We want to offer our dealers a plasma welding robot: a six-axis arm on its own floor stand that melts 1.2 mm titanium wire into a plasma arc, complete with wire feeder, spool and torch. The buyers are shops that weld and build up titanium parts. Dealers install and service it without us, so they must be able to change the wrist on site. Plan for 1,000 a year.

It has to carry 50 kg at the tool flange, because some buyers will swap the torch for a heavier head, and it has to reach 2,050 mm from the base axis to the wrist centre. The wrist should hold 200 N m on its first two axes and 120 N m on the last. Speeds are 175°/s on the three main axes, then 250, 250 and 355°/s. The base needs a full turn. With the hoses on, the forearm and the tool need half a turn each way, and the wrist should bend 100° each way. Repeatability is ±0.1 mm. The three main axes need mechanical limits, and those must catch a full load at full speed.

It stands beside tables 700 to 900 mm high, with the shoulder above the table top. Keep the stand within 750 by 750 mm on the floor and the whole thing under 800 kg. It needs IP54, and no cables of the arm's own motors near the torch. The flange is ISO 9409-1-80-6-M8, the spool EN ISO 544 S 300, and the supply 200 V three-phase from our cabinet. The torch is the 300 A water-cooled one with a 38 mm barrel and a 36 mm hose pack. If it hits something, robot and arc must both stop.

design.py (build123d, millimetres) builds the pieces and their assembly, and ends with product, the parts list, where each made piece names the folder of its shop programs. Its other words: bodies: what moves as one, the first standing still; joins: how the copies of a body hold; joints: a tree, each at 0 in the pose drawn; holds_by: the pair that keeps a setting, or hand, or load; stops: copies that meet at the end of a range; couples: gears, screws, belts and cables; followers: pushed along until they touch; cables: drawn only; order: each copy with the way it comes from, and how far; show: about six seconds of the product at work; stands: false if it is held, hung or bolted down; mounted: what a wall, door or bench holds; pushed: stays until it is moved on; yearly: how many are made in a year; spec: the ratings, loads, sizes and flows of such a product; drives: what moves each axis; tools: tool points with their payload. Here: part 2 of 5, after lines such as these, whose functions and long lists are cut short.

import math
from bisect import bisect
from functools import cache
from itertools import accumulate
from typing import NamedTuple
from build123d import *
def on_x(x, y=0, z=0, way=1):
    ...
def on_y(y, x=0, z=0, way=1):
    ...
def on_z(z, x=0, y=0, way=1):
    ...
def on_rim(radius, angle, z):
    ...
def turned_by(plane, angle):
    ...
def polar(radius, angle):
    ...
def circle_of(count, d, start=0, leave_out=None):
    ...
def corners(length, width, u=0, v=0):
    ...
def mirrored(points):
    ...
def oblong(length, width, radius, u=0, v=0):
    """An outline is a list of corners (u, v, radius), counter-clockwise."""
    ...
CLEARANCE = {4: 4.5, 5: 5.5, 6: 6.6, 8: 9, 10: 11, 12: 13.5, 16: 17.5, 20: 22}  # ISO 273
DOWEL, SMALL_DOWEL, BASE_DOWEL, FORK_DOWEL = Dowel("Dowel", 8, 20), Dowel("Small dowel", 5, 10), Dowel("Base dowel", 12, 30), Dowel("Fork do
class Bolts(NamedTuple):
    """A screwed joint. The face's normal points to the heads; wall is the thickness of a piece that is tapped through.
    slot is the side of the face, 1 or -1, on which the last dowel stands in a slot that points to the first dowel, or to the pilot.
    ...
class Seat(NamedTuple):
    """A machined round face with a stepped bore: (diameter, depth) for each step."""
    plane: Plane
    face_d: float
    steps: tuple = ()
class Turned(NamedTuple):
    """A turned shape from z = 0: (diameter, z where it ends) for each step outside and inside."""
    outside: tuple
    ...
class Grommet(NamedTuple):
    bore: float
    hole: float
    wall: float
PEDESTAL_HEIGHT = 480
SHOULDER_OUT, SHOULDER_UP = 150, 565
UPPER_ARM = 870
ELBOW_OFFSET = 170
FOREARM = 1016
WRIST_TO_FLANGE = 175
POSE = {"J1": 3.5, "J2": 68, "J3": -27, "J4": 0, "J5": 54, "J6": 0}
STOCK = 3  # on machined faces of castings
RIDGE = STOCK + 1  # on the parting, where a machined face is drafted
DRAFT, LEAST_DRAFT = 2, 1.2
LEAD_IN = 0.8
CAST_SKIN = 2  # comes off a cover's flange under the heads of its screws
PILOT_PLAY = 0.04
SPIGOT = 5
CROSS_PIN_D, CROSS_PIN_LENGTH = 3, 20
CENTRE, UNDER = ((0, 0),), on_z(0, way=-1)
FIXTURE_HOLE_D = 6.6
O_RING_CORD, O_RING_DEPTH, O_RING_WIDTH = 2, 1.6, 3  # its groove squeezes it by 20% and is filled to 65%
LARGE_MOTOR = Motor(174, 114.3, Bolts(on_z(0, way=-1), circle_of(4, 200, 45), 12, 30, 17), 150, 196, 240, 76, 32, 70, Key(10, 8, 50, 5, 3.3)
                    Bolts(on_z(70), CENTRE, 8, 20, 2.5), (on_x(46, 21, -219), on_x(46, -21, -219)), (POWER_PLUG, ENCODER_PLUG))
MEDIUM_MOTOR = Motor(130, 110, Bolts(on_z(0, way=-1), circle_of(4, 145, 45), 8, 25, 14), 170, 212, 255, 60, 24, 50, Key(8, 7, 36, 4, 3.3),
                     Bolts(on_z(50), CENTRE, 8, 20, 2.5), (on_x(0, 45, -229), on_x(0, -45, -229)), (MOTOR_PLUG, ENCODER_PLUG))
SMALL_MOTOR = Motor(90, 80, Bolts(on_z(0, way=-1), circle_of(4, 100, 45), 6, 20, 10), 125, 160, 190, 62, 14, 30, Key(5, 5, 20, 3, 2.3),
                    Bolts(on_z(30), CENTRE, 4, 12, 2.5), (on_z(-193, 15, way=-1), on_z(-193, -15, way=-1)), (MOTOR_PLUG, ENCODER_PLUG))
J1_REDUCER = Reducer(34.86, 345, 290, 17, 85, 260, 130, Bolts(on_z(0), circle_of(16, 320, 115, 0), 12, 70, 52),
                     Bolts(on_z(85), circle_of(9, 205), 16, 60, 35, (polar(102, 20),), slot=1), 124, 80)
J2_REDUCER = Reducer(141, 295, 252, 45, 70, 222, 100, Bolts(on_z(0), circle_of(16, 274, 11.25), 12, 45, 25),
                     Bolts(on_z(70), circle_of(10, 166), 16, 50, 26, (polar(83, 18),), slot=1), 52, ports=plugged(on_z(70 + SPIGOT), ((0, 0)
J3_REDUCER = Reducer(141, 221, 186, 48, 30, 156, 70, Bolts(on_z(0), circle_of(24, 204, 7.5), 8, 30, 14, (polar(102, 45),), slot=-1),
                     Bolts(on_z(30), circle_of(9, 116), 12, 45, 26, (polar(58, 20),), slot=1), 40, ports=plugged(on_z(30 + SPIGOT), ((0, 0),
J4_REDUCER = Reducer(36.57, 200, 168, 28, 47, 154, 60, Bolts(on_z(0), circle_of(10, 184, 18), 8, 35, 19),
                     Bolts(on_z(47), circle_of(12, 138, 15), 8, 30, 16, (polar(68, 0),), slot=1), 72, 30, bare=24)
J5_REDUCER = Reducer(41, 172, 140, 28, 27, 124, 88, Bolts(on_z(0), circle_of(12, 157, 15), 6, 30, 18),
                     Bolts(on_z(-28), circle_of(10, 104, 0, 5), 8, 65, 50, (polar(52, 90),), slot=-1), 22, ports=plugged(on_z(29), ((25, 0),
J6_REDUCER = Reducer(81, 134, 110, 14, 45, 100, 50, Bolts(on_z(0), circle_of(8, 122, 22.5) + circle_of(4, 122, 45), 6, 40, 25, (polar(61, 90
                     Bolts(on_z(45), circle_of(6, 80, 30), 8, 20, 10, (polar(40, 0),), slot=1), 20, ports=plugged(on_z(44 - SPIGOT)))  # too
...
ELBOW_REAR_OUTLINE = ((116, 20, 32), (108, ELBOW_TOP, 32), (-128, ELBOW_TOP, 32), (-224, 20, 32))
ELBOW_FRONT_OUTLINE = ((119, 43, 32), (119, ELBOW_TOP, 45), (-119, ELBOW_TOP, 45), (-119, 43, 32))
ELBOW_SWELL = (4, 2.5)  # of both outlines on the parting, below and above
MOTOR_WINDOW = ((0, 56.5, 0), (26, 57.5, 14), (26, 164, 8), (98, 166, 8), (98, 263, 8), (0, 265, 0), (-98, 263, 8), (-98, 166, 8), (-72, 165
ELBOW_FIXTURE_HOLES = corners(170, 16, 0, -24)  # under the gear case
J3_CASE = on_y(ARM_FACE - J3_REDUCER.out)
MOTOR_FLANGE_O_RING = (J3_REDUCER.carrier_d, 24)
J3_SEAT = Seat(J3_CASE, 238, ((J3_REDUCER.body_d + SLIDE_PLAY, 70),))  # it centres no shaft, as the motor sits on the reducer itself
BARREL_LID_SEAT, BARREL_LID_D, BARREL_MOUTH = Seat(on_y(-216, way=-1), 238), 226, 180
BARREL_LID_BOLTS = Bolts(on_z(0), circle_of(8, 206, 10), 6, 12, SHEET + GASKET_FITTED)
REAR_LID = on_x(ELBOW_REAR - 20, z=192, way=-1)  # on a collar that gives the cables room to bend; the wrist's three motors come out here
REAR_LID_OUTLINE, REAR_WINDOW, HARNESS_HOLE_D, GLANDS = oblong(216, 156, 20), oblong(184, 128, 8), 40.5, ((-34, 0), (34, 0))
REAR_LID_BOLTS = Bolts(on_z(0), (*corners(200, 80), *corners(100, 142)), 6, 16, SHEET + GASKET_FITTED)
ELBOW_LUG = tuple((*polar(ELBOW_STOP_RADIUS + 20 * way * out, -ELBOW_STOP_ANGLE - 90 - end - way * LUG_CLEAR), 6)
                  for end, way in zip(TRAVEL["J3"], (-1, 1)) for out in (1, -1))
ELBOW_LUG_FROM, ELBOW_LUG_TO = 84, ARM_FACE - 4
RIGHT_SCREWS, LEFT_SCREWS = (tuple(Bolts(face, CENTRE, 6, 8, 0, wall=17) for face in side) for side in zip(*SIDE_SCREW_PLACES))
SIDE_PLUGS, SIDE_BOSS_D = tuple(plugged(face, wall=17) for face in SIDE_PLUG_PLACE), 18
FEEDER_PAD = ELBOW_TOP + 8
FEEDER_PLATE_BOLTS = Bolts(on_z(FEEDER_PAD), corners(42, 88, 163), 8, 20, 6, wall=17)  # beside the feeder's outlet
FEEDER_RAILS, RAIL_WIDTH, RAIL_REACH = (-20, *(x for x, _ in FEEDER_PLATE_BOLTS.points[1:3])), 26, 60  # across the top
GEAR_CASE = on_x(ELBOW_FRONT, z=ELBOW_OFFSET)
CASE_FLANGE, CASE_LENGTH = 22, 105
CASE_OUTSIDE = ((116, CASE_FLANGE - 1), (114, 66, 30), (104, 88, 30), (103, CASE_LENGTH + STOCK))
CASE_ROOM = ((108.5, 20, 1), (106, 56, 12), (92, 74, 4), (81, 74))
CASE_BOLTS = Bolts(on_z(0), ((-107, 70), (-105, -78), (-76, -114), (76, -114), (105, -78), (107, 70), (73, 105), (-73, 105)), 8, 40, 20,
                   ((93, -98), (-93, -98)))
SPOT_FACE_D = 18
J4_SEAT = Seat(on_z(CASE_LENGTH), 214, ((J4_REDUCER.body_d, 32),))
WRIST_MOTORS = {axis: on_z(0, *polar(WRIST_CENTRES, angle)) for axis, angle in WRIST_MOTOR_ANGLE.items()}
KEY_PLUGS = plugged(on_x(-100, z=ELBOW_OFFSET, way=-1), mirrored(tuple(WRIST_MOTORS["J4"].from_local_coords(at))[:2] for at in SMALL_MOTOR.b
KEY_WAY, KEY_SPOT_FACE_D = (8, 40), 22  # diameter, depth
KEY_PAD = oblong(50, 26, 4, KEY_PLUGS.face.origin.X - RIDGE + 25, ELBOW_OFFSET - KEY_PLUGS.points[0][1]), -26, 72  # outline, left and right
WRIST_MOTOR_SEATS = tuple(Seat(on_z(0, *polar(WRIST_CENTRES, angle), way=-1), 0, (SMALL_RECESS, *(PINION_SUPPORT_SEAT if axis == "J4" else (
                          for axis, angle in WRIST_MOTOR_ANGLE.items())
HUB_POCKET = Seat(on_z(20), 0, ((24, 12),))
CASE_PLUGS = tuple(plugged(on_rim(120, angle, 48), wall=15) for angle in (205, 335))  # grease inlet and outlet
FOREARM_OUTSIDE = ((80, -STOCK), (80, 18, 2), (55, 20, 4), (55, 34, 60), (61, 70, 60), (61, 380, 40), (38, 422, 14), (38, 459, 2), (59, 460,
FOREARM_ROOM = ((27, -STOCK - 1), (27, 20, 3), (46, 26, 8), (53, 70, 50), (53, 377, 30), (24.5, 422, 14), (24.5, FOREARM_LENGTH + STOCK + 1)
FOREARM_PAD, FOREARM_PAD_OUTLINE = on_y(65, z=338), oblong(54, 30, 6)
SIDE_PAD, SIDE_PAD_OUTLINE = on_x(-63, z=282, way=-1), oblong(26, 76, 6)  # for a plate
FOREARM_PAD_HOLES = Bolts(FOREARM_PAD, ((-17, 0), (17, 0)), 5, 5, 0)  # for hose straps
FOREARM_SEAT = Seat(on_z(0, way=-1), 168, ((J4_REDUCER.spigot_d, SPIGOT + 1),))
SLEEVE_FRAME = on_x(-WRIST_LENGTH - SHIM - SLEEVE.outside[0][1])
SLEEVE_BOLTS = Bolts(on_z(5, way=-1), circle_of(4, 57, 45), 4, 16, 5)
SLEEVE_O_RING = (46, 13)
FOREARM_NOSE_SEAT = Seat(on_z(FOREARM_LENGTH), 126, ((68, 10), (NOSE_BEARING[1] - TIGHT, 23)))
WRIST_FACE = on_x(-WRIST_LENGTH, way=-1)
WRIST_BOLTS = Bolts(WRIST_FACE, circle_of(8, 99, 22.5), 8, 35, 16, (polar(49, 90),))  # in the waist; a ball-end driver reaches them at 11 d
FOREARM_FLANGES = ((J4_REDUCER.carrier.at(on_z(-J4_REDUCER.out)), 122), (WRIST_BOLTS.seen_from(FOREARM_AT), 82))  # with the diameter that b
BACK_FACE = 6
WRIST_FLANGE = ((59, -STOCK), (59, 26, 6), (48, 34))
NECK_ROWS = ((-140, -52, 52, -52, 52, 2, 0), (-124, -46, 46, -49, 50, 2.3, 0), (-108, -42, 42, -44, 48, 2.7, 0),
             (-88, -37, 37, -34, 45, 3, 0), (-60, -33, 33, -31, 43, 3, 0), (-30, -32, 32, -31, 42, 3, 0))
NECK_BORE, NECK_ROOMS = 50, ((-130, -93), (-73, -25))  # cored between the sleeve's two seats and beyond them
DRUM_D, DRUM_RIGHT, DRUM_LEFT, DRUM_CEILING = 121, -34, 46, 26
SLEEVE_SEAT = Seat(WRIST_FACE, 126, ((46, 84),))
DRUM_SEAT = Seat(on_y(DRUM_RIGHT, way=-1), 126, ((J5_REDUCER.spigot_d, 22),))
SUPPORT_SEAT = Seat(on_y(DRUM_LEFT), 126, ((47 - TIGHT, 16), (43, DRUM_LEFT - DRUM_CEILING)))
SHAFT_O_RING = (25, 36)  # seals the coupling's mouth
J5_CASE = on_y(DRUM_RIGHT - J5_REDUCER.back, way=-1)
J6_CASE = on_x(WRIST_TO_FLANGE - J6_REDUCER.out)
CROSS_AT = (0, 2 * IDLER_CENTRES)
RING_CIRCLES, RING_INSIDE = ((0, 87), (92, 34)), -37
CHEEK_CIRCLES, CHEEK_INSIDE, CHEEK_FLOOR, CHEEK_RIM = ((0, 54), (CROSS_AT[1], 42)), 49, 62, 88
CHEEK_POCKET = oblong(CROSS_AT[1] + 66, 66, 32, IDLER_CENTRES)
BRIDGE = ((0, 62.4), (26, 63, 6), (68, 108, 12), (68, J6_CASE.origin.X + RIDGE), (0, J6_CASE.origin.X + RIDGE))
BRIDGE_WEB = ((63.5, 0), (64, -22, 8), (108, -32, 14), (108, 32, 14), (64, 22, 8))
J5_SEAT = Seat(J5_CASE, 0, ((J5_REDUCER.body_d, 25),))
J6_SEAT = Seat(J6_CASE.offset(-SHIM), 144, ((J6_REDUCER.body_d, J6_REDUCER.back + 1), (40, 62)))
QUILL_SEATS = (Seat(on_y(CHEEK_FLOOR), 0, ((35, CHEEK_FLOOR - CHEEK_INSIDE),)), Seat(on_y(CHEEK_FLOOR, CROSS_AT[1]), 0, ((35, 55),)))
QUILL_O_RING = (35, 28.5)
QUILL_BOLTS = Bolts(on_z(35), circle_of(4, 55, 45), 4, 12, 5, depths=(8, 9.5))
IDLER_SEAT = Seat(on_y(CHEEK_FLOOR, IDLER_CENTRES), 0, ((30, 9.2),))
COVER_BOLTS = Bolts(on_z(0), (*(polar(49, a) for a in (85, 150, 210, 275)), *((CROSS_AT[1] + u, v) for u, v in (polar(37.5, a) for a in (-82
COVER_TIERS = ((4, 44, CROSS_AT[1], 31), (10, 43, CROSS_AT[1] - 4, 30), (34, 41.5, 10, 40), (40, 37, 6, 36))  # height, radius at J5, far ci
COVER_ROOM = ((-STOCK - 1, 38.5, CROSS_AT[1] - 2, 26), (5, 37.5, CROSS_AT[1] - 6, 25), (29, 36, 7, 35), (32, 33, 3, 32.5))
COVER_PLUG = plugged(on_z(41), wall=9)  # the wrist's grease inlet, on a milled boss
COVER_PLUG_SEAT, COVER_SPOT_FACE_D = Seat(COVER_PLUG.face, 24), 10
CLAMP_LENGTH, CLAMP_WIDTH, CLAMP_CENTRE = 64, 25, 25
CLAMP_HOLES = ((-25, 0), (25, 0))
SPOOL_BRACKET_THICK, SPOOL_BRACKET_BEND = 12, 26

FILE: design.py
SPOOL_BRACKET_BOLTS = Bolts(on_y(WALL_RIGHT, SHOULDER_OUT, 696, way=-1), ((-26, 0), (0, 0), (26, 0)), 8, 25, SPOOL_BRACKET_THICK)
SHELL_D, SHELL_DEPTH, SHELL_WALL, SHELL_EDGE, SHELL_DRAFT = 334, 70, 3, 18, 3
SPOOL_HUB_BOLT = Bolts(on_z(SHELL_WALL, way=-1), CENTRE, 12, 40, SPOOL_BRACKET_THICK + SHELL_WALL)
SPOOL_D, SPOOL_WIDTH, SPOOL_BORE, SPOOL_FROM = 300, 103, 51, 17  # EN ISO 544 S 300: 100 to 103 wide, bore 50.5 to 53
DRIVE_HOLE_D, DRIVE_HOLE_AT = 10, on_z(0, 44.5)  # EN ISO 544: the hub's pin goes in here
SPOOL_SPINDLE = Turned(((76, 6.8), (30, 129.2), (40, 2 * (SHELL_DEPTH - SHELL_WALL))))
SPOOL_HUB = Turned(((110, 7), (50.3, 106), (48, 122)), ((30.2, 122),))  # turns on the spindle against its brake
SPOOL_RETAINER = (48, 76, 12)  # a nut M48 x 2, which clamps a spool of any standard width
SPOOL_WASHER = (13, 24, 2.5)
SPOOL_LID_BOLT = Bolts(on_z(2 * SHELL_DEPTH - SHELL_WALL), CENTRE, 12, 30, SPOOL_WASHER[2] + SHELL_WALL)
SHELL_BAND = (1.5, 20)  # a step round each rim: height, width
# The grommet's slanted neck lays the conduit on a tangent to the winding; its mouth lies just inside the shell
WIRE_PORT, WIRE_PORT_AT = oblong(26, 14, 6), on_y(SHELL_D / 2 - SHELL_WALL, z=SHELL_DEPTH)
CONDUIT_D, CONDUIT_ANGLE = 8, 45
CONDUIT_WAY = Plane(Pos(0, 0, SHELL_WALL / 2) * Rot(0, -CONDUIT_ANGLE, 0))

# Torch: z runs from the tool flange, y is forward
TOOL = on_x(0)
BRACKET_THICK, BRACKET_BEND = 5, 6
ADAPTER = Turned(((J6_REDUCER.spigot_d - PILOT_PLAY, SPIGOT), (126, SPIGOT + 19)), ((30, SPIGOT + 15), (40, SPIGOT + 19)), 1)
ADAPTER_BOLTS, ADAPTER_COUNTERBORE = J6_REDUCER.carrier._replace(face=on_z(SPIGOT)), 15
SENSOR_AT, SENSOR_LENGTH = 19, 60
SENSOR_BOLTS = Bolts(on_z(SENSOR_AT), circle_of(4, 106, 0), 6, 20, 10, (polar(53, 60),), 19, pin=SMALL_DOWEL, slot=-1)
SWITCH_COVER, SWITCH_COVER_AT = oblong(24, 40, 5), on_rim(56, 140, SENSOR_AT + 26)
TORCH_BRACKET_AT = SENSOR_AT + SENSOR_LENGTH
TORCH_BRACKET_BOLTS = Bolts(on_z(TORCH_BRACKET_AT), corners(36, 36), 6, 16, BRACKET_THICK, ((-26, 0), (26, 0)), pin=SMALL_DOWEL, slot=1)
TORCH_LEG, TORCH_BRACKET_WIDTH = 70, 70
TORCH_BRACKET_LINE = ((-30, TORCH_BRACKET_AT + 2.5), (TORCH_LEG + 2.5, TORCH_BRACKET_AT + 2.5), (TORCH_LEG + 2.5, 196))  # y, z
TORCH_CLAMP = on_y(TORCH_LEG, z=180, way=-1)
TORCH_D, TORCH_ASIDE, HOLDER_SLIT, HOLDER_EAR = 38, 35, 2, 24  # the torch stands beside J6
HOLDER_SIDE = ((28, -12, 12), (28, 8, 6), (HOLDER_EAR / 2, 24, 6), (HOLDER_EAR / 2, 39, 3))  # about the torch
HOLDER = ((32, 0, 0), (32, 16, 12), *((TORCH_ASIDE + way * u, TORCH_LEG + v, radius) for way in (1, -1) for u, v, radius in HOLDER_SIDE[::way]), (-32, 20, 6), (-32, 0, 0))
HOLDER_SEAT = Seat(on_y(-CLAMP_WIDTH / 2, TORCH_ASIDE, TORCH_LEG, way=-1), 0, ((TORCH_D, CLAMP_WIDTH),))
HOLDER_BOLTS = Bolts(on_z(0, way=-1), CLAMP_HOLES, 6, 16, BRACKET_THICK, ((-16, -6), (16, 6)), pin=SMALL_DOWEL, slot=1)
PINCH_BOLT = Bolts(on_x(TORCH_ASIDE - HOLDER_SLIT / 2, z=TORCH_LEG + 32), CENTRE, 5, 20, (HOLDER_EAR + HOLDER_SLIT) / 2, wall=(HOLDER_EAR - HOLDER_SLIT) / 2)
TORCH_NECK = Plane(Pos(0, 0, 30) * Rot(0, 125, 0)).offset(50)  # where the hose pack enters
TORCH_GAS_PORT, SENSOR_SOCKET = on_rim(TORCH_D / 2 + 8, 55, 42), Plane(Rot(0, 0, 20) * on_x(54, z=48).location)
TORCH_AT, TORCH_HEAD, TORCH_NOZZLE, TORCH_LENGTH = on_z(112, TORCH_ASIDE), 133, 183, 213
TORCH_COLLAR_D, TORCH_COLLAR = 44, TORCH_CLAMP.origin.Z - CLAMP_WIDTH / 2 - TORCH_AT.origin.Z  # lies against the holder and sets the stand-off
WIRE_DRIVE = on_y(TORCH_LEG + BRACKET_THICK, z=114)
WIRE_DRIVE_BOLTS = Bolts(on_z(0, way=-1), ((2, 0), (23, 0)), 6, 16, BRACKET_THICK, ((12, 12), (12, -12)), pin=SMALL_DOWEL, slot=1)
WIRE_DRIVE_SIZE, WIRE_DRIVE_MIDDLE, WIRE_DRIVE_STEP = (60, 165, 48), (24, 62), 6  # the rolls' case is narrower than the motor's
WIRE_DRIVE_SOCKETS = tuple(on_y(WIRE_DRIVE_MIDDLE[1] + WIRE_DRIVE_SIZE[1] / 2 + 12, x, 24) for x in (40, 14))  # lead, conduit
# The guide is one curved tube with a smooth liner. Titanium wire of 1.2 mm stays elastic down to R 180, so it comes out straight.
# It is turned on its long thread until it points at the arc, and locked by a nut.
WIRE_GUIDE_THREAD = Bolts(on_y(WIRE_DRIVE_MIDDLE[1] - WIRE_DRIVE_SIZE[1] / 2, 5, 22, way=-1), CENTRE, 10, 10, 0, wall=14, fine=1)
WIRE_GUIDE_NUT, WIRE_GUIDE_SPARE, WIRE_BORE = (16, 5), 9, 2  # ISO 4035: key and height; thread that stands out of the drive
WIRE_BEND, WIRE_SLOPE, WIRE_STICK_OUT = 200, 54, 14  # the slope counts from the torch's axis
WIRE_GUIDE_SLEEVES = ((16, 0, 17), (27, 17, 20), (24, 20, 35), (12, 35, 45), (6, 45, WIRE_SLOPE))  # diameter, and the angles along the bend
STAND_OFF = 9  # from the nozzle to the work, where the wire meets the arc

# Rubber parts
GROMMET_LIP = 3
HARNESS_GROMMET, DECK_GROMMET = Grommet(90, CORE_HOLES[1][1], ARM_WALL), Grommet(CABLE_TUBE.inside[0][0], DECK_HOLE_D, DECK_HOLE_WALL)
SEALED_PILOTS = {**{axis: reducer.body_d for axis, reducer in REDUCERS.items()}, "J5": J5_O_RING[0], "Cable tube": CABLE_TUBE_O_RING[0],
                 "Motor flange": MOTOR_FLANGE_O_RING[0], "Sleeve": SLEEVE_O_RING[0], "Coupling": SHAFT_O_RING[0], "Quill": QUILL_O_RING[0]}
O_RINGS = {**{f"{name} O-ring": d - 2 * O_RING_DEPTH for name, d in SEALED_PILOTS.items()},  # the bore of each, as fitted
           "Large motor O-ring": LARGE_MOTOR.pilot_d, "Medium motor O-ring": MEDIUM_MOTOR.pilot_d, "Small motor O-ring": SMALL_MOTOR.pilot_d}

# Zero marks: the two dimples of an axis stand in line at its zero. They give the motor's turn, and the encoder gives the angle within it
MARK_D, MARK_DEPTH, J1_MARK_ANGLE = 3, 1, 135
ZERO_MARKS = {
    "Base": (on_z(BASE_CROWN, *polar(DECK_D / 2, J1_MARK_ANGLE)),),
    "Turret": (on_rim(DECK_D / 2 - 2.5, J1_MARK_ANGLE, TURRET_FOOT + 8), on_z(SHOULDER_UP + WALL_RADIUS, SHOULDER_OUT, BUFFER_LEFT)),
    "Upper arm": tuple(on_y(ARM_FACE + 4, x, way=-1) for x in (WALL_RADIUS, UPPER_ARM - BARREL_D / 2)),
    "Elbow": (on_z(-BARREL_D / 2, 0, J3_CASE.origin.Y - 8, way=-1),),
    "Gear case": (on_x(CASE_OUTSIDE[2][0] - 0.5, z=CASE_LENGTH - 8),),
    "Forearm": (on_x(FOREARM_OUTSIDE[0][0], z=8),),
    "Wrist housing": (on_z(1 - DRUM_D / 2, 0, DRUM_LEFT - 8, way=-1),),
    "Fork": (on_z(-CHEEK_CIRCLES[0][1] - 0.5, 0, CHEEK_INSIDE + 8, way=-1), on_z(-BRIDGE[2][0], J6_CASE.origin.X - 8, way=-1)),
    "Tool adapter": (on_y(-ADAPTER.outside[1][0] / 2, z=SPIGOT + 8, way=-1),),
}


# ---------------------------------------------------------------- frames of the links

BASE_FRAME = Pos(0, 0, PEDESTAL_HEIGHT) * Rot(0, 0, -90)
TURRET_FRAME = BASE_FRAME * Rot(0, 0, POSE["J1"])
ARM_FRAME = TURRET_FRAME * Pos(SHOULDER_OUT, 0, SHOULDER_UP) * Rot(0, POSE["J2"] - 90, 0)
ELBOW_FRAME = ARM_FRAME * Pos(UPPER_ARM, 0, 0) * Rot(0, POSE["J3"] + 90, 0)
CASE_FRAME = ELBOW_FRAME * GEAR_CASE.location
WRIST_FRAME = ELBOW_FRAME * Pos(FOREARM, 0, ELBOW_OFFSET) * Rot(POSE["J4"], 0, 0)
FORK_FRAME = WRIST_FRAME * Rot(0, POSE["J5"], 0)
TOOL_FRAME = FORK_FRAME * Pos(WRIST_TO_FLANGE, 0, 0) * Rot(POSE["J6"], 0, 0) * TOOL.location


# ---------------------------------------------------------------- sketches and features

CUT = Mode.SUBTRACT


def rounded_corners(points):
    """For each corner of an outline: the point itself, or the start, middle and end of its arc."""
    for before, corner, after in zip((points[-1], *points), points, (*points[1:], points[0])):
        here, radius = Vector(corner[:2]), corner[2] if len(corner) > 2 else 0
        if not radius:
            yield (here,)
            continue
        back, on = (Vector(before[:2]) - here).normalized(), (Vector(after[:2]) - here).normalized()
        half = math.radians(back.get_angle(on)) / 2
        yield here + back * (radius / math.tan(half)), here + (back + on).normalized() * (radius / math.sin(half) - radius), here + on * (radius / math.tan(half))


def inset(points, by):
    """An outline moved inward."""
    moved = []
    for before, corner, after in zip((points[-1], *points), points, (*points[1:], points[0])):
        into, out = (Vector(corner[:2]) - Vector(before[:2])).normalized(), (Vector(after[:2]) - Vector(corner[:2])).normalized()
        shift = Vector(-into.Y - out.Y, into.X + out.X) * (by / (1 + into.dot(out)))
        moved.append((corner[0] + shift.X, corner[1] + shift.Y, max(corner[2] - math.copysign(1, into.cross(out).Z) * by, 0)))
    return tuple(moved)


def outline(points, plane=Plane.XY):
    bends = list(rounded_corners(points))
    with BuildSketch(plane) as sketch:
        with BuildLine():
            for bend, following in zip(bends, bends[1:] + bends[:1]):
                if len(bend) == 3:
                    ThreePointArc(*bend)
                if (bend[-1] - following[0]).length > 1e-6:
                    Line(bend[-1], following[0])
        make_face()
    return sketch.sketch


def pear(circles, plane=Plane.XY):
    """The outline round two circles (x, radius) on the x axis."""
    (x0, r0), (x1, r1) = circles
    c = (r0 - r1) / (x1 - x0)
    s = math.sqrt(1 - c * c)
    with BuildSketch(plane) as sketch:
        with BuildLine():
            large = ThreePointArc((x0 + r0 * c, r0 * s), (x0 - r0, 0), (x0 + r0 * c, -r0 * s))
            small = ThreePointArc((x1 + r1 * c, -r1 * s), (x1 + r1, 0), (x1 + r1 * c, r1 * s))
            Line(large @ 1, small @ 0)
            Line(small @ 1, large @ 0)
        make_face()
    return sketch.sketch


def prism(points, plane, low, high, mode=Mode.ADD):
    extrude(outline(points, plane.offset(low)), amount=high - low, dir=plane.z_dir, mode=mode)


def mound(points, plane, low, high, draft=DRAFT, edge=0, mode=Mode.ADD):
    """A drafted block, with its top edge rounded."""
    with BuildPart() as block:
        loft([outline(points, plane.offset(low)), outline(inset(points, (high - low) * math.tan(math.radians(draft))), plane.offset(high))], ruled=True)
        if edge:
            fillet(block.faces().sort_by(Axis(plane.origin, plane.z_dir))[-1].edges(), edge)
    add(block.part, mode=mode)


def lean(height, draft=LEAST_DRAFT):
    return abs(height) * math.tan(math.radians(draft))


def thinning(low, high, reach):
    """The section of a wall that spans from low to high on the parting, and is drafted both ways from it."""
    by = lean(reach)
    return (low, 0), (low + by, -reach), (high - by, -reach), (high, 0), (high - by, reach), (low + by, reach)


def ridged(points, below, above):
    """An outline of four corners whose lower and upper sides rise to the parting at u = 0."""
    return *points[:2], (0, points[1][1] + above, 0), *points[2:], (0, points[0][1] - below, 0)


def parted(points, plane, low, high, draft=LEAST_DRAFT):
    """A block that is drafted both ways from its plane."""
    loft([outline(inset(points, lean(height, draft)), plane.offset(height)) for height in (low, 0, high)], ruled=True)


def spin(profile, plane=Plane.XY, mode=Mode.ADD):
    """Revolves an outline of (radius, height, corner radius) about the plane's normal."""
    revolve(outline(profile, Plane(plane.origin, plane.x_dir, -plane.y_dir)), Axis(plane.origin, plane.z_dir), mode=mode)


def to_axis(profile):
    return ((0, profile[0][1]), *profile, (0, profile[-1][1]))


def disc(d, low, high, plane=Plane.XY, mode=Mode.ADD, draft=0):
    spin(to_axis(((d / 2 + (high - low) * math.tan(math.radians(draft)), low), (d / 2, high))), plane, mode)


def ring(bore, d, low, high, plane=Plane.XY, mode=Mode.ADD):
    spin(((bore / 2, low), (d / 2, low), (d / 2, high), (bore / 2, high)), plane, mode)


def spots(plane, points):
    return [Plane(plane.location * Pos(*point)) for point in points]


def drill(plane, points, *steps, point=True):
    """Holes into the plane: (diameter, depth) for each step, the last ending in the drill's point."""
    profile, top = [(0, 0)], 0
    for d, depth in steps:
        profile += [(d / 2, -top), (d / 2, -depth)]
        top = depth
    with BuildPart() as hole:
        spin((*profile, (0, -top - 0.3 * d * point)))
    if points:
        add([spot.location * hole.part for spot in spots(plane, points)], mode=CUT)


def dowel_slot(bolts):
    with BuildSketch(bolts.slot_mouth) as slot:
        SlotOverall(*bolts.pin.slot)
    extrude(slot.sketch, amount=-bolts.pin.depth, mode=CUT)


def tap(*joints):
    for bolts in joints:
        drill(bolts.face, bolts.points, (bolts.d, bolts.tap_depth), (bolts.d - bolts.pitch, bolts.drill_depth))
        drill(bolts.face, bolts.round_dowels(-1), (bolts.pin.d, bolts.pin.depth), (bolts.pin.d - 0.2, bolts.pin.drill_depth))
        if bolts.slot < 0:
            dowel_slot(bolts)


def zero_marks(piece):
    for face in ZERO_MARKS[piece]:
        drill(face.offset(1), CENTRE, (MARK_D, MARK_DEPTH + 1))


def reverse(plane):
    return Plane(plane.origin, plane.x_dir, -plane.z_dir)


def clear(*joints, spot_face=0, above=STOCK):
    for bolts in joints:
        drill(bolts.face.offset(bolts.grip), bolts.points, (CLEARANCE[bolts.d], bolts.grip), point=False)
        drill(reverse(bolts.face), mirrored(bolts.round_dowels(1)), (bolts.pin.d + 0.02 * (bolts.slot >= 0), bolts.pin.depth), (bolts.pin.d - 0.2, bolts.pin.drill_depth))
        if bolts.slot > 0:
            dowel_slot(bolts)
        if spot_face:
            drill(bolts.face.offset(bolts.grip + above), bolts.points, (spot_face, above), point=False)


def machine(*seats):
    for seat in seats:
        if seat.face_d:
            disc(seat.face_d, 0, STOCK + 1, seat.plane, CUT)
        if seat.steps:
            mouth, top = seat.steps[0][0] / 2 + LEAD_IN, LEAD_IN
            profile = [(mouth, 0)]
            for d, depth in seat.steps:
                profile += [(d / 2, -top), (d / 2, -depth)]
                top = depth
            spin(to_axis(profile), seat.plane, CUT)


def core(seat, through=True):
    """The cored hole that leaves machining stock in a seat."""
    profile, top = [], STOCK + 1
    for d, depth in seat.steps:
        floor = -depth - 1 if through and (d, depth) == seat.steps[-1] else STOCK - depth
        profile += [(d / 2 - STOCK, top), (d / 2 - STOCK, floor)]
        top = floor
    spin(to_axis(profile), seat.plane)


def stepped(steps, edge, side):
    """The (radius, z) line of turned steps, with a chamfer on each standing edge; side is 1 outside and -1 inside."""
    line, start = [], 0
    for k, (d, end) in enumerate(steps):
        r = d / 2
        free_start = k == 0 or side * (d - steps[k - 1][0]) > 2 * edge
        free_end = k == len(steps) - 1 or side * (d - steps[k + 1][0]) > 2 * edge
        line += [(r - side * edge, start), (r, start + edge)] if free_start else [(r, start)]
        line += [(r, end - edge), (r - side * edge, end)] if free_end else [(r, end)]
        start = end
    return line


def turn(shape, plane=Plane.XY):
    inside = stepped(shape.inside, shape.edge, -1) or [(0, 0), (0, shape.length)]
    spin((*stepped(shape.outside, shape.edge, 1), *inside[::-1]), plane)


def keyway(key, bore, low, high):
    prism(corners(bore / 2 + key.in_hub, key.width, (bore / 2 + key.in_hub) / 2), Plane.XY, low, high, CUT)


def key_floor(key, shaft_d, z):
    return Plane((shaft_d / 2 - key.in_shaft, 0, z), (0, 0, 1), (1, 0, 0))


def key_seat(key, shaft_d, z):
    with BuildSketch(key_floor(key, shaft_d, z)) as slot:
        SlotOverall(key.length, key.width)
    extrude(slot.sketch, amount=key.height, mode=CUT)


def cross_hole(z):
    disc(CROSS_PIN_D, -CROSS_PIN_LENGTH / 2 - 1, CROSS_PIN_LENGTH / 2 + 1, on_x(0, z=z), CUT)


def polygon(sides, across):
    return circle_of(sides, across / math.cos(math.pi / sides), 180 / sides)


def flank(module, teeth, backlash, past):
    """(radius, half the tooth's angle) up a 20 degree involute, from the root to a little past the tip."""
    pitch, pressure = module * teeth / 2, math.radians(20)
    base, root = pitch * math.cos(pressure), pitch - 1.25 * module
    involute = lambda angle: math.tan(angle) - angle
    half = (math.pi * module / 2 - backlash) / (2 * pitch) + involute(pressure)
    return [(r, half - involute(math.acos(min(base / r, 1)))) for r in (root + (2.25 * module + past) * k / 5 for k in range(6))]


def toothed(side, teeth, plane):
    """The outline of a wheel from one flank; the first tooth lies on x."""
    edges = []
    for k in range(teeth):
        middle = 360 * k / teeth
        rising, falling = ([Vector(polar(r, middle + way * math.degrees(half))) for r, half in side] for way in (-1, 1))
        following = Vector(polar(side[0][0], middle + 360 / teeth - math.degrees(side[0][1])))
        edges += [Edge.make_spline(rising), Edge.make_three_point_arc(rising[-1], polar(side[-1][0], middle), falling[-1]),
                  Edge.make_spline(falling[::-1]), Edge.make_line(falling[0], following)]
    return plane * Face(Wire(edges))


def bent(line, thick, radius):
    """The section of a bent sheet about its middle line."""
    sides = []
    for side in (-1, 1):
        edge = []
        for k, point in enumerate(line):
            ways = [(Vector(b) - Vector(a)).normalized() for a, b in zip(line[max(k - 1, 0):k + 1], line[max(k, 1):k + 2])]
            into, out = ways[0], ways[-1]
            at = Vector(point) + Vector(-into.Y - out.Y, into.X + out.X) * (side * thick / 2 / (1 + into.dot(out)))
            edge.append((at.X, at.Y, 0 if len(ways) == 1 else radius + thick * (side * into.cross(out).Z < 0)))
        sides.append(edge)
    return (*sides[0], *sides[1][::-1])


# ---------------------------------------------------------------- sculpted bodies

def cross_section(x, y0, y1, z0, z1, n, mid, slope, side):
    """The outline across X at x: y0 to y1 wide at height mid, z0 to z1 high. n: 2 an ellipse, 3 full, 6 nearly square; (above, below) if they differ. Both halves lean in from mid by slope, the draft."""
    y, half, edges = (y0 + y1) / 2, (y1 - y0) / 2, []
    for high, power in zip((z1 - mid, z0 - mid), n if isinstance(n, tuple) else (n, n)):
        if abs(high) < 1e-6:
            edges.append(Edge.make_line((x, y1, mid), (x, y0, mid)))
            continue
        lean = min(slope * abs(high), 0.6 * half)
        turns = [k * math.pi / 400 for k in range(401)]
        rise = [abs(math.sin(t)) ** (2 / power) if 0 < k < 400 else 0 for k, t in enumerate(turns)]
        fine = [Vector(x, y + (half - lean * r) * math.copysign(abs(math.cos(t)) ** (2 / power), math.cos(t)), mid + high * r) for t, r in zip(turns, rise)]
        run = [0, *accumulate((b - a).length for a, b in zip(fine, fine[1:]))]
        spots = [(bisect(run, s := run[-1] * k / 12) - 1, s) for k in range(1, 12)]
        points = [fine[0], *(fine[i] + (fine[i + 1] - fine[i]) * ((s - run[i]) / (run[i + 1] - run[i])) for i, s in spots), fine[-1]]
        ways = [Vector(0, -lean, way * high).normalized() * (run[-1] / 12) for way in (1, -1)]
        edges.append(Edge.make_spline(points, ways, parameters=list(range(13)), scale=False))
    return Wire([edges[side < 0], Edge.make_line((x, y0, mid), (x, y1, mid))] if side else edges)


def rounded(s, depth, how):
    """Rows that close the end s over depth: a "dome", a barrel about "y" or "z" (which narrows at its tip, for draft), or "flat" with an edge of that radius."""
    x, y0, y1, z0, z1, n, mid = s
    y, out = (y0 + y1) / 2, []
    for f in (0.12, 0.2, 0.3, 0.4, 0.5, 0.6, 0.7, 0.8, 0.87, 0.93, 0.97, 0.99, 1):
        fy, fz = {"dome": (f, f), "y": (1, f), "z": (f, 1 - (1 - f) ** 4 * 1.3), "flat": (1, 1)}[how]
        edge = abs(depth) * (1 - f) * (how == "flat")
        out.append((x + depth * (1 - math.sqrt(1 - f * f)), y + (y0 - y) * fy + edge, y + (y1 - y) * fy - edge, mid + (z0 - mid) * fz + edge, mid + (z1 - mid) * fz - edge, n, mid))
    return out

def even(rows):
    """Rows at even steps, on curves that pass through the given ones and never overshoot them: a loft through uneven sections bulges."""
    flat = [(*r[:5], *(r[5] if isinstance(r[5], tuple) else (r[5], r[5])), r[6]) for r in rows]
    steps = [math.hypot(b[0] - a[0], max(abs(v - u) for u, v in zip(a[1:5], b[1:5]))) for a, b in zip(flat, flat[1:])]
    rates = [[(v - u) / h for u, v in zip(a, b)] for a, b, h in zip(flat, flat[1:], steps)]
    slopes = [rates[0], *([2 * p * q / (p + q) if p * q > 0 else 0 for p, q in zip(a, b)] for a, b in zip(rates, rates[1:])), rates[-1]]
    out, count = [], min(max(round(sum(steps) / 15), 20), 40)
    for i in range(count):
        s, k = i * sum(steps) / (count - 1), 0
        while k < len(steps) - 1 and s > steps[k]:
            s, k = s - steps[k], k + 1
        t, h = s / steps[k], steps[k]
        r = [(1 + 2 * t) * (1 - t) ** 2 * a + t * (1 - t) ** 2 * h * p + t * t * (3 - 2 * t) * b + t * t * (t - 1) * h * q for a, b, p, q in zip(flat[k], flat[k + 1], slopes[k], slopes[k + 1])]
        out.append((*r[:5], (r[5], r[6]), r[7]))
    return out


def laid(rows, wall, start, end, past):
    rows = [(*r[:5], r[5] if len(r) > 5 else 2.5, r[6] if len(r) > 6 else (r[3] + r[4]) / 2) for r in rows]
    if wall:
        slope = lambda k, i: (rows[min(k + 1, len(rows) - 1)][i] - rows[max(k - 1, 0)][i]) / (rows[min(k + 1, len(rows) - 1)][0] - rows[max(k - 1, 0)][0])
        rows = [(r[0], *(r[i] + wall * math.hypot(1, slope(k, i)) * (1 if i % 2 else -1) for i in range(1, 5)), *r[5:]) for k, r in enumerate(rows)]
    for way, how in ((1, start), (-1, end)):
        first, rest = (rows[0], rows[1:]) if way > 0 else (rows[-1], rows[-2::-1])
        first = (first[0] + way * (wall if how else -past * bool(wall)), *first[1:])
        rows = ((rounded(first, way * max(how[0] - wall, 1), how[1]) if how else [first]) + rest)[::way]
    return even(rows)


def body(rows, wall=0.0, start=None, end=None, side=0, past=1.0, draft=1.5, at=Plane.XY):
    """A smooth solid along X through rows (x, y0, y1, z0, z1, n, mid); n and mid may be left off; mid = z0 (a flat bottom) is for solid bodies with square or dome ends only.
    start, end: (depth, "dome", "y", "z" or "flat") closes that end inside the first or last x, round or with an edge radius, and the next row lies further in than depth; None cuts it square and leaves it open.
    With wall: the room inside, which runs past an open end. side: 1 or -1 gives only what lies above or below mid; a room then reaches 1 past it, so that a half shell is the one less the other. at: where X, Y and Z lie."""
    rows = [(*r[:6], r[6] - side * bool(wall)) for r in laid(rows, wall, start, end, past)]
    near = [(rows[max(k - 1, 0)], rows[min(k + 1, len(rows) - 1)]) for k in range(len(rows))]
    steep = [min(math.hypot(1, max(abs(b[1] - a[1]), abs(b[2] - a[2])) / (b[0] - a[0])), 4) for a, b in near]
    return Solid.make_loft([at * cross_section(*r, math.tan(math.radians(draft)) * s, side) for r, s in zip(rows, steep)])


# ---------------------------------------------------------------- castings
# Each has a body as the pattern forms it, a room that its core leaves, and the machined piece.

def bolt_bay(x, y, grow=0):
    return oblong(BOLT_BAY + 2 * grow, 2 * BOLT_BAY + 2 * grow, BOLT_BAY / 2 - 4 + grow, x, y + math.copysign(BOLT_BAY / 2, y))


@cache
def base_body():
    with BuildPart() as base:
        mound(BASE_PLAN, Plane.XY, -STOCK, BASE_SIDE, edge=10)
        mound(oblong(BASE_LENGTH + 2, CROWN_WIDTH, 24, BASE_MIDDLE), Plane.XY, -STOCK, BASE_CROWN, edge=12)
        for x, y in BASE_BOLTS.points:
            mound(bolt_bay(x, y, 4), UNDER, -BASE_CROWN - 1, -BASE_BOLTS.grip - 2, edge=6, mode=CUT)
        disc(BASE_SEAT.face_d - 8, -10, STOCK, BASE_SEAT.plane, draft=10)
        for spot in spots(EYE_BOLTS.face, EYE_BOLTS.points):
            disc(32, -8, STOCK, spot, draft=10)
        prism(PANEL_OUTLINE, PANEL, -14, STOCK)
        mound(inset(BLOCK_FOOT, -1), BLOCK_AT, -4, STOCK, 10)
    return base.part


@cache
def base_room():
    with BuildPart() as room:
        mound(inset(BASE_PLAN, BASE_WALL), Plane.XY, -STOCK - 1, BASE_SIDE - BASE_WALL, edge=8)
        mound(oblong(BASE_LENGTH - 70, CROWN_WIDTH - 50, 20, BASE_MIDDLE), Plane.XY, 100, BASE_CROWN - BASE_WALL, edge=8)
        for x, y in BASE_BOLTS.points:
            mound(bolt_bay(x, y, BASE_WALL + 4), UNDER, -BASE_CROWN, STOCK + 2, mode=CUT)
        disc(BASE_CEILING.face_d - 8, -20, STOCK, BASE_CEILING.plane, CUT, draft=DRAFT)
        for angle in (0, 90, 270):
            mound(oblong(160, BASE_RIB + 4, 6, 218), turned_by(UNDER, angle), -BASE_CROWN, -60, mode=CUT)
        mound(oblong(BLOCK_BAR, CROWN_WIDTH, 8, BLOCK_MIDDLE), UNDER, -BASE_CROWN, -BASE_CEILING.plane.origin.Z, 10, mode=CUT)  # keeps the block's screw holes blind
        mound(BASE_CLIP_BOSS, BASE_CLIP, BASE_CLIP.origin.Z - BASE_CROWN, 0, mode=CUT)
        core(BASE_SEAT)
        prism(PANEL_WINDOW, PANEL, -2 * BASE_WALL, STOCK + 1)
    return room.part


def make_base():
    with BuildPart() as base:
        add(base_body())
        add(base_room(), mode=CUT)
        split(bisect_by=Plane.XY)
        machine(BASE_SEAT, BASE_CEILING, *(Seat(spot, BASE_SPOT_FACE_D) for spot in spots(EYE_BOLTS.face, EYE_BOLTS.points)))
        prism(inset(PANEL_OUTLINE, -1), PANEL, 0, STOCK + 1, CUT)
        prism(inset(BLOCK_FOOT, -2), BLOCK_AT, 0, STOCK + 1, CUT)
        clear(BASE_BOLTS, spot_face=BASE_SPOT_FACE_D)
        clear(J1_REDUCER.carrier.at(J1_CASE))
        tap(EYE_BOLTS, PANEL_BOLTS.at(PANEL), EARTH_BOLT.at(BASE_EARTH), BASE_CLIP_BOLT.at(BASE_CLIP), BLOCK_BOLTS.at(BLOCK_AT))
        zero_marks("Base")
    return base.part


def wall_outline(y):
    """The turret's wall from the side: a round head on J2, with tangents down to the deck."""
    by = lean(y - BUFFER_LEFT, SIDE_DRAFT)
    centre, foot, radius, rear, front = Vector(SHOULDER_OUT, SHOULDER_UP), TURRET_PARTING + 1, WALL_RADIUS - by, WALL_FOOT[0] + by, WALL_FOOT[1] - by
    with BuildSketch(on_y(y, way=-1)) as sketch:
        with BuildLine():
            touch = []
            for x, way in ((front, 1), (rear, -1)):
                to_foot = Vector(x, foot) - centre
                touch.append(centre + to_foot.normalized().rotate(Axis.Z, way * math.degrees(math.acos(radius / to_foot.length))) * radius)
            Polyline(touch[1], (rear, foot), (front, foot), touch[0])
            ThreePointArc(touch[0], centre + Vector(polar(radius, 60)), touch[1])
        make_face()
    return sketch.sketch


@cache
def turret_body():
    """The deck is drafted both ways from the parting; what stands on it is drafted to the sides."""
    with BuildPart() as wall:
        loft([wall_outline(y) for y in (WALL_RIGHT, BUFFER_LEFT, WALL_LEFT)], ruled=True)
        fillet(wall.faces().filter_by(Plane.XZ).edges().filter_by(lambda edge: edge.center().Z > DECK), 5)
    with BuildPart() as turret:
        spin(to_axis(((DECK_D / 2 - 3, TURRET_FOOT - STOCK), (DECK_D / 2, TURRET_PARTING), (DECK_D / 2 - 0.5, DECK, 9))))
        # The J1 motor's pad grows out of the deck, and is scalloped for the harness.
        pad, parting = on_z(0, *J1_MOTOR_AT), on_z(TURRET_PARTING)
        loft([outline(CLAMPING_PAD, pad.offset(TURRET_FOOT - STOCK)), outline(oblong(176, 156, 50), pad.offset(J1_PAD - 68)),
              outline(inset(HOOD_FLANGE, -1), pad.offset(TURRET_PARTING)), outline(HOOD_FLANGE, pad.offset(J1_PAD + STOCK))], ruled=True)
        disc(DECK_RELIEF_D, DECK - J1_PAD - STOCK - 1, 0, on_z(DECK, way=-1), CUT, DRAFT)
        add(wall.part)
        rear, _, top = REAR_BUFFER_BOLT.face.origin
        rib = ((rear, DECK - 4, 0), (100, DECK - 4, 0), (60, SHOULDER_UP + 40, 0), (8, SHOULDER_UP + 40, 0), (rear, top - 60, 0))
        parted(rib, on_y(BUFFER_LEFT, way=-1), BUFFER_LEFT - RIB_LEFT, BUFFER_LEFT - RIB_RIGHT, SIDE_DRAFT)
        disc(BUFFER_D - 6, DECK - 4 - top, 0, REAR_BUFFER_BOLT.face)
        # The apron stiffens the wall under the J2 motor.
        loft([outline(((APRON_BACK, right), (front, right, radius), (front, BUFFER_LEFT), (front - APRON_WALL, BUFFER_LEFT),
                       (front - APRON_WALL, right + APRON_WALL, radius - APRON_WALL), (APRON_BACK, right + APRON_WALL)), on_z(z))
              for z, front, right, radius in APRON], ruled=True)
        disc(J2_REDUCER.flange_d + 3, -8, STOCK, J2_CASE, draft=SIDE_DRAFT)
        mound(J2_MOTOR_PAD, J2_MOTOR_SEAT.plane, -8, STOCK, SIDE_DRAFT)
        disc(BUFFER_D - 6, -70, 0, BUFFER_BOLT.face)
        mound(oblong(DOG_BOSS_D + 60, DOG_BOSS_D + 2, DOG_BOSS_D / 2, DOG_PIVOT - 29), reverse(parting), 0, TURRET_PARTING - TURRET_FOOT + STOCK, LEAST_DRAFT)
        parted(NOSE_WEB, parting, -20, DECK - TURRET_PARTING, DRAFT)
        mound(TYPE_PLATE_PAD, turned_by(reverse(parting), 180), 0, TYPE_PLATE_HEIGHT, LEAST_DRAFT)
    return turret.part


@cache
def turret_room():
    with BuildPart() as room:
        core(J1_SEAT, through=False)
        spin(to_axis(((GEAR_ROOM_D / 2, TURRET_FOOT), (GEAR_ROOM_D / 2, GEAR_ROOM_TOP, 5))))
        core(TUBE_SEAL_SEAT._replace(steps=TUBE_SEAL_SEAT.steps[:1]), through=False)
        pilot = LARGE_MOTOR.pilot_d / 2 - STOCK
        spin(to_axis(((pilot, STOCK + 1), (pilot, -40, 8), (PINION_ROOM_D / 2, -56, 8), (PINION_ROOM_D / 2, -88, 4))), J1_MOTOR_SEAT.plane)
        core(J2_SEAT)
        core(STOP_PIN_SEAT)
    return room.part


def make_turret():
    with BuildPart() as turret:
        add(turret_body())
        add(turret_room(), mode=CUT)
        split(bisect_by=TYPE_PLATE, keep=Keep.BOTTOM)
        prism(inset(HOOD_FLANGE, -1), J1_MOTOR_SEAT.plane, 0, STOCK + 1, CUT)
        prism(inset(J2_MOTOR_PAD, -1), J2_MOTOR, -STOCK - 1, 0, CUT)
        machine(J1_SEAT, TUBE_SEAL_SEAT, J1_MOTOR_SEAT, J2_SEAT, J2_MOTOR_SEAT, STOP_PIN_SEAT)
        drill(LOCK_PIN_HOLE, CENTRE, (LOCK_PIN_D, DOG_BOSS_D + 2))
        tap(J1_REDUCER.case.at(J1_CASE), J2_REDUCER.case.at(J2_CASE), LARGE_MOTOR.bolts.at(J1_MOTOR), J2_MOTOR_BOLTS)
        tap(HOOD_BOLTS.at(J1_HOOD), HOOD_BOLTS.at(J2_HOOD), GUARD_BOLTS, CLIP_BOLT.at(DECK_CLIP), SPOOL_BRACKET_BOLTS, BUFFER_BOLT, REAR_BUFFER_BOLT, TURRET_PLUG, *PAD_HOLES)
        zero_marks("Turret")
    return turret.part


@cache
def motor_hood_body():
    with BuildPart() as hood:
        mound(HOOD_FLANGE, Plane.XY, -STOCK, HOOD_BOLTS.grip + CAST_SKIN)
        for tier, height in HOOD_TIERS:
            mound(tier, Plane.XY, 0, height, HOOD_DRAFT, HOOD_EDGE)
        mound(HOOD_PANEL, Plane.XY, 0, HOOD_PANEL_HEIGHT, HOOD_DRAFT)
    return hood.part


@cache
def motor_hood_room():
    with BuildPart() as room:
        for tier, height in HOOD_TIERS:
            mound(inset(tier, HOOD_WALL), Plane.XY, -STOCK - 1, height - HOOD_WALL, HOOD_DRAFT, HOOD_EDGE - HOOD_WALL)
        mound(inset(HOOD_PANEL, HOOD_WALL), Plane.XY, -STOCK - 1, HOOD_PANEL_HEIGHT - HOOD_WALL, HOOD_DRAFT)
        prism(HOOD_OPENING, on_x(0), 0, HOOD_FLANGE[0][0] + 1)
    return room.part


def make_motor_hood():
    with BuildPart() as hood:
        add(motor_hood_body())
        add(motor_hood_room(), mode=CUT)
        split(bisect_by=Plane.XY)
        end, side, _ = HOOD_FLANGE[1]
        for way in (-1, 1):
            prism(corners(2 * HOOD_LEDGE, 2 * side, way * end), on_z(HOOD_BOLTS.grip), 0, BACK_FACE, CUT)
        clear(HOOD_BOLTS)
    return hood.part


@cache
def upper_arm_body():
    with BuildPart() as arm:
        add(body(ARM_ROWS, at=on_y(0), **ARM_ENDS))
        for seat in (SHOULDER_SEAT, ELBOW_HUB_SEAT):
            disc(seat.face_d - 10, -20, STOCK, seat.plane, draft=8)
        disc(STOP_BOSS_D, -34, STOCK, STOP_SEAT.plane, draft=DRAFT)
        disc(ELBOW_STOP_BOSS_D, -24, STOCK, ELBOW_STOP_SEAT.plane, draft=DRAFT)
        disc(SIDE_BOSS_D, -14, 0, ARM_PLUG.face, draft=8)
        spin(to_axis(((SHOULDER_MOUTH[0] / 2 + MOUTH_RIM + 5, -24), (SHOULDER_MOUTH[0] / 2 + MOUTH_RIM, 0, 3))), on_y(SHOULDER_MOUTH[1]))
        disc(ELBOW_MOUTH[0] + 2 * MOUTH_RIM, -24, STOCK, ARM_LID_SEAT.plane, draft=8)
        mound(ARM_CLIP_PAD, ARM_CLIP, -7, 0, 10)
    return arm.part


@cache
def upper_arm_room():
    with BuildPart() as room:
        add(body(ARM_ROWS, ARM_WALL, at=on_y(0), **ARM_ENDS))
        for floor in HUB_FLOORS:
            disc(floor.face_d + 20, -30, STOCK, floor.plane, CUT, draft=30)
        disc(STOP_BOSS_D, 0, STOP.outside[0][1] + 1, reverse(STOP_SEAT.plane), CUT, draft=DRAFT)
        disc(ELBOW_STOP_BOSS_D, 0, ELBOW_STOP.outside[0][1] + 8, reverse(ELBOW_STOP_SEAT.plane), CUT, draft=DRAFT)
        disc(ELBOW_MOUTH[0] + 2 * MOUTH_RIM, 0, 22, reverse(ARM_LID_SEAT.plane), CUT, draft=20)
        disc(SHOULDER_MOUTH[0], ARM_PARTING + 3, SHOULDER_MOUTH[1] + 1, on_y(0))
        disc(ELBOW_MOUTH[0], ARM_PARTING + 3, ELBOW_MOUTH[1] + STOCK + 1, on_y(0, UPPER_ARM))
        for seat in (SHOULDER_SEAT, ELBOW_HUB_SEAT, STOP_SEAT):
            core(seat)
        for x, d in CORE_HOLES:
            disc(d, ARM_FACE, ARM_FACE + 30, on_y(0, x))
    return room.part


def make_upper_arm():
    with BuildPart() as arm:
        add(upper_arm_body())
        add(upper_arm_room(), mode=CUT)
        machine(SHOULDER_SEAT, ELBOW_HUB_SEAT, STOP_SEAT, ELBOW_STOP_SEAT, ARM_LID_SEAT, *HUB_FLOORS)
        clear(J2_REDUCER.carrier.at(J2_CARRIER), J3_REDUCER.carrier.at(J3_CARRIER))
        tap(EQUIPMENT_HOLES, ARM_LID_BOLTS.at(ARM_LID_SEAT.plane), ARM_CLIP_BOLT.at(ARM_CLIP), EARTH_BOLT.at(ARM_EARTH), ARM_PLUG)
        zero_marks("Upper arm")
    return arm.part


def elbow_sections(rear, front, wall=0):
    return [outline(inset(ridged(points, *ELBOW_SWELL), by), on_x(x)) for points, by, x in ((ELBOW_REAR_OUTLINE, wall + 3 * bool(wall), rear), (ELBOW_FRONT_OUTLINE, wall, front))]


def drafted_ends(rear, front):
    """Trims the elbow's faces across x, so that they lean in both ways from y = 0."""
    prism(thinning(rear, front, BARREL_D + 20), Plane.XY, 0, FEEDER_PAD, Mode.INTERSECT)


@cache
def elbow_body():
    lid, back = BARREL_LID_SEAT.plane.origin.Y - STOCK, ELBOW_REAR - STOCK
    with BuildPart() as collar:
        prism(ridged(REAR_LID_OUTLINE, 2, 2), REAR_LID, -34, RIDGE + 1)
        drafted_ends(REAR_LID.origin.X - RIDGE, 0)
    with BuildPart() as elbow:
        rear, front = elbow_sections(back - 1, ELBOW_NECK)
        loft([rear, front], ruled=True)
        extrude(front, amount=ELBOW_FRONT + RIDGE + 1 - ELBOW_NECK, dir=(1, 0, 0))
        drafted_ends(back, ELBOW_FRONT + RIDGE)
        fillet(elbow.edges().filter_by(lambda edge: edge.center().X < ELBOW_REAR + STOCK and abs(edge.center().Y) > 1), 12)
        swell = BARREL_D / 2 + BARREL_SWELL
        spin(to_axis(((swell - lean(lid), lid), (swell, 0), (BARREL_D / 2, J3_CASE.origin.Y + STOCK))), on_y(0))
        add(collar.part)
        mound(inset(ELBOW_LUG, -lean(ELBOW_LUG_TO - STOP_BUSH[2] - ELBOW_LUG_FROM)), on_y(0), ELBOW_LUG_FROM, ELBOW_LUG_TO, LEAST_DRAFT, edge=2)
        for hole in (*RIGHT_SCREWS, *LEFT_SCREWS, *SIDE_PLUGS):
            disc(SIDE_BOSS_D, -12, 0, hole.face, draft=8)
        for x in FEEDER_RAILS:
            parted(oblong(RAIL_WIDTH, 2 * (FEEDER_PAD + RIDGE - ELBOW_TOP), 3, x, ELBOW_TOP), on_y(0, way=-1), -RAIL_REACH, RAIL_REACH)
        parted(KEY_PAD[0], on_y(0, way=-1), *KEY_PAD[1:])
    return elbow.part


@cache
def elbow_room():
    with BuildPart() as room:
        back, seat_end, lid = ELBOW_REAR - STOCK + ELBOW_WALL, J3_CASE.origin.Y - J3_SEAT.steps[0][1], BARREL_LID_SEAT.plane.origin.Y
        loft(elbow_sections(back - 1, ELBOW_NECK + 1, ELBOW_WALL), ruled=True)
        drafted_ends(back, ELBOW_NECK)
        disc(BARREL_D, -J3_SEAT.steps[0][1], 0, on_y(seat_end, way=-1), CUT, LEAST_DRAFT)
        swell = BARREL_BORE / 2 + BARREL_SWELL
        spin(to_axis(((BARREL_MOUTH / 2, lid - STOCK - 1), (BARREL_MOUTH / 2 + 0.5, lid + 14), (swell - lean(lid), lid + 24, 6), (swell, 0), (BARREL_BORE / 2, seat_end, 4))), on_y(0))
        disc(J3_SEAT.steps[0][0] - 2 * STOCK - 1, -J3_SEAT.steps[0][1] - 1, STOCK + 1, J3_CASE, draft=LEAST_DRAFT)
        prism(MOTOR_WINDOW, on_x(0), ELBOW_NECK - RIDGE, ELBOW_FRONT + RIDGE + 1)
        prism(ridged(REAR_WINDOW, 2, 2), REAR_LID, -36, RIDGE + 1)
    return room.part


def make_elbow():
    with BuildPart() as elbow:
        add(elbow_body())
        add(elbow_room(), mode=CUT)
        split(bisect_by=GEAR_CASE, keep=Keep.BOTTOM)
        split(bisect_by=FEEDER_PLATE_BOLTS.face, keep=Keep.BOTTOM)
        machine(J3_SEAT, BARREL_LID_SEAT, *(Seat(spot, KEY_SPOT_FACE_D) for spot in spots(KEY_PLUGS.face, KEY_PLUGS.points)))
        prism(inset(REAR_LID_OUTLINE, -3), REAR_LID, 0, RIDGE + 1, CUT)
        drill(GEAR_CASE, ELBOW_FIXTURE_HOLES, (FIXTURE_HOLE_D, ELBOW_FRONT - ELBOW_NECK + STOCK))
        drill(KEY_PLUGS.face, KEY_PLUGS.points, KEY_WAY)
        tap(J3_REDUCER.case.at(J3_CASE), CASE_BOLTS.at(GEAR_CASE), BARREL_LID_BOLTS.at(BARREL_LID_SEAT.plane), REAR_LID_BOLTS.at(REAR_LID), FEEDER_PLATE_BOLTS, KEY_PLUGS,
            *RIGHT_SCREWS, *LEFT_SCREWS, *SIDE_PLUGS)
        zero_marks("Elbow")
    return elbow.part


@cache
def gear_case_body():
    with BuildPart() as case:
        mound(ELBOW_FRONT_OUTLINE, on_z(0, y=-ELBOW_OFFSET), -STOCK, CASE_FLANGE, 1.2)
        spin(to_axis(CASE_OUTSIDE))
        for plug in CASE_PLUGS:
            disc(24, -12, 0, plug.face)
    return case.part


@cache
def gear_case_room():
    with BuildPart() as room:
        spin(to_axis(CASE_ROOM))
        for seat in (J4_SEAT, *WRIST_MOTOR_SEATS):
            core(seat)
    return room.part


def make_gear_case():
    with BuildPart() as case:
        add(gear_case_body())
        add(gear_case_room(), mode=CUT)
        split(bisect_by=Plane.XY)
        machine(J4_SEAT, HUB_POCKET, *WRIST_MOTOR_SEATS)
        clear(CASE_BOLTS, spot_face=SPOT_FACE_D)
        tap(J4_REDUCER.case.at(J4_SEAT.plane), *CASE_PLUGS, *(SMALL_MOTOR.bolts.at(face) for face in WRIST_MOTORS.values()))
        zero_marks("Gear case")
    return case.part


@cache
def forearm_body():
    with BuildPart() as forearm:
        spin(to_axis(FOREARM_OUTSIDE))
        mound(inset(FOREARM_PAD_OUTLINE, -3), FOREARM_PAD, -14, 0, 12, 2)
        mound(inset(SIDE_PAD_OUTLINE, -2), SIDE_PAD, -8, 0, 12, 1.5)
    return forearm.part


@cache
def forearm_room():
    with BuildPart() as room:
        spin(to_axis(FOREARM_ROOM))
    return room.part

def make_forearm():
    with BuildPart() as forearm:
        add(forearm_body())
        add(forearm_room(), mode=CUT)
        machine(FOREARM_SEAT, FOREARM_NOSE_SEAT)
        for bolts, neck_d in FOREARM_FLANGES:
            ring(neck_d, FOREARM_SEAT.face_d, bolts.grip, bolts.grip + BACK_FACE, bolts.face, CUT)
            clear(bolts)
        tap(FOREARM_PAD_HOLES)
        zero_marks("Forearm")
    return forearm.part


@cache
def wrist_housing_body():
    with BuildPart() as housing:
        add(body(NECK_ROWS, at=on_y(0)))
        spin(to_axis(WRIST_FLANGE), reverse(WRIST_FACE))
        spin(to_axis(((DRUM_D / 2 - 1, DRUM_RIGHT - STOCK), (DRUM_D / 2, 0.5), (DRUM_D / 2 - 1.2, DRUM_LEFT + STOCK))), on_y(0))
    return housing.part


@cache
def wrist_housing_room():
    with BuildPart() as room:
        bore = J5_REDUCER.spigot_d / 2 - STOCK
        spin(to_axis(((bore, DRUM_RIGHT - STOCK - 1), (bore, DRUM_CEILING, 3))), on_y(0))
        for start, end in NECK_ROOMS:
            disc(NECK_BORE, start, end, on_x(0))
        core(SLEEVE_SEAT)
        core(SUPPORT_SEAT)
    return room.part


def make_wrist_housing():
    with BuildPart() as housing:
        add(wrist_housing_body())
        add(wrist_housing_room(), mode=CUT)
        machine(SLEEVE_SEAT, DRUM_SEAT, SUPPORT_SEAT)
        tap(WRIST_BOLTS, SLEEVE_BOLTS.at(SLEEVE_FRAME), J5_REDUCER.carrier.at(J5_CASE))
        zero_marks("Wrist housing")
    return housing.part


def fork_side(circles, right, left):
    with BuildPart() as side:
        extrude(pear(circles, on_y(right - 1)), amount=left - right + 2, dir=(0, 1, 0))
        prism(thinning(right, left, circles[0][1] + 1), on_x(0), -WRIST_TO_FLANGE, WRIST_TO_FLANGE, Mode.INTERSECT)
    return side.part


@cache
def fork_body():
    """It parts in the plane of J5 and J6."""
    right = J5_CASE.origin.Y - RIDGE
    with BuildPart() as fork:
        spin(BRIDGE, on_x(0))
        prism(thinning(right, CHEEK_RIM, RING_CIRCLES[0][1] + 1), on_x(0), 0, WRIST_TO_FLANGE, Mode.INTERSECT)
        prism(thinning(0, J6_SEAT.plane.origin.X + RIDGE, RING_CIRCLES[0][1]), on_y(0), right - 1, CHEEK_RIM, Mode.INTERSECT)
        add(fork_side(RING_CIRCLES, right, RING_INSIDE))
        add(fork_side(CHEEK_CIRCLES, CHEEK_INSIDE, CHEEK_RIM + RIDGE))
        prism(BRIDGE_WEB, on_y(0), RING_INSIDE - 4, CHEEK_INSIDE + 4)
    return fork.part


@cache
def fork_room():
    with BuildPart() as room:
        disc(J5_REDUCER.body_d - 2 * STOCK, J5_CASE.origin.Y - RIDGE - 1, RING_INSIDE + 1, on_y(0))
        core(J6_SEAT, through=False)
        prism(inset(CHEEK_POCKET, STOCK), on_y(0), CHEEK_FLOOR + STOCK, CHEEK_RIM + RIDGE + 1)
    return room.part


def make_fork():
    with BuildPart() as fork:
        add(fork_body())
        add(fork_room(), mode=CUT)
        split(bisect_by=J5_CASE, keep=Keep.BOTTOM)
        split(bisect_by=on_y(CHEEK_RIM), keep=Keep.BOTTOM)
        prism(CHEEK_POCKET, on_y(0), CHEEK_FLOOR, CHEEK_RIM, CUT)
        machine(J5_SEAT, J6_SEAT, *QUILL_SEATS, IDLER_SEAT)
        tap(J5_REDUCER.case.at(J5_CASE), J6_REDUCER.case.at(J6_CASE), COVER_BOLTS.at(on_y(CHEEK_RIM)), *(QUILL_BOLTS.at(on_y(MITRE.back, x)) for x in CROSS_AT))
        zero_marks("Fork")
    return fork.part


def dome(tiers):
    loft([pear(((0, large), (x, small)), on_z(z)) for z, large, x, small in tiers], ruled=True)


@cache
def cheek_cover_body():
    with BuildPart() as cover:
        loft([pear(CHEEK_CIRCLES, on_z(-STOCK)), pear([(x, r - 0.3) for x, r in CHEEK_CIRCLES], on_z(COVER_BOLTS.grip + CAST_SKIN))], ruled=True)
        dome(COVER_TIERS)
        disc(SIDE_BOSS_D, -2, STOCK, COVER_PLUG.face, draft=8)
    return cover.part


@cache
def cheek_cover_room():
    with BuildPart() as room:
        dome(COVER_ROOM)
    return room.part


def make_cheek_cover():
    with BuildPart() as cover:
        add(cheek_cover_body())
        add(cheek_cover_room(), mode=CUT)
        split(bisect_by=Plane.XY)
        machine(COVER_PLUG_SEAT)
        clear(COVER_BOLTS, spot_face=COVER_SPOT_FACE_D)
        tap(COVER_PLUG)
    return cover.part
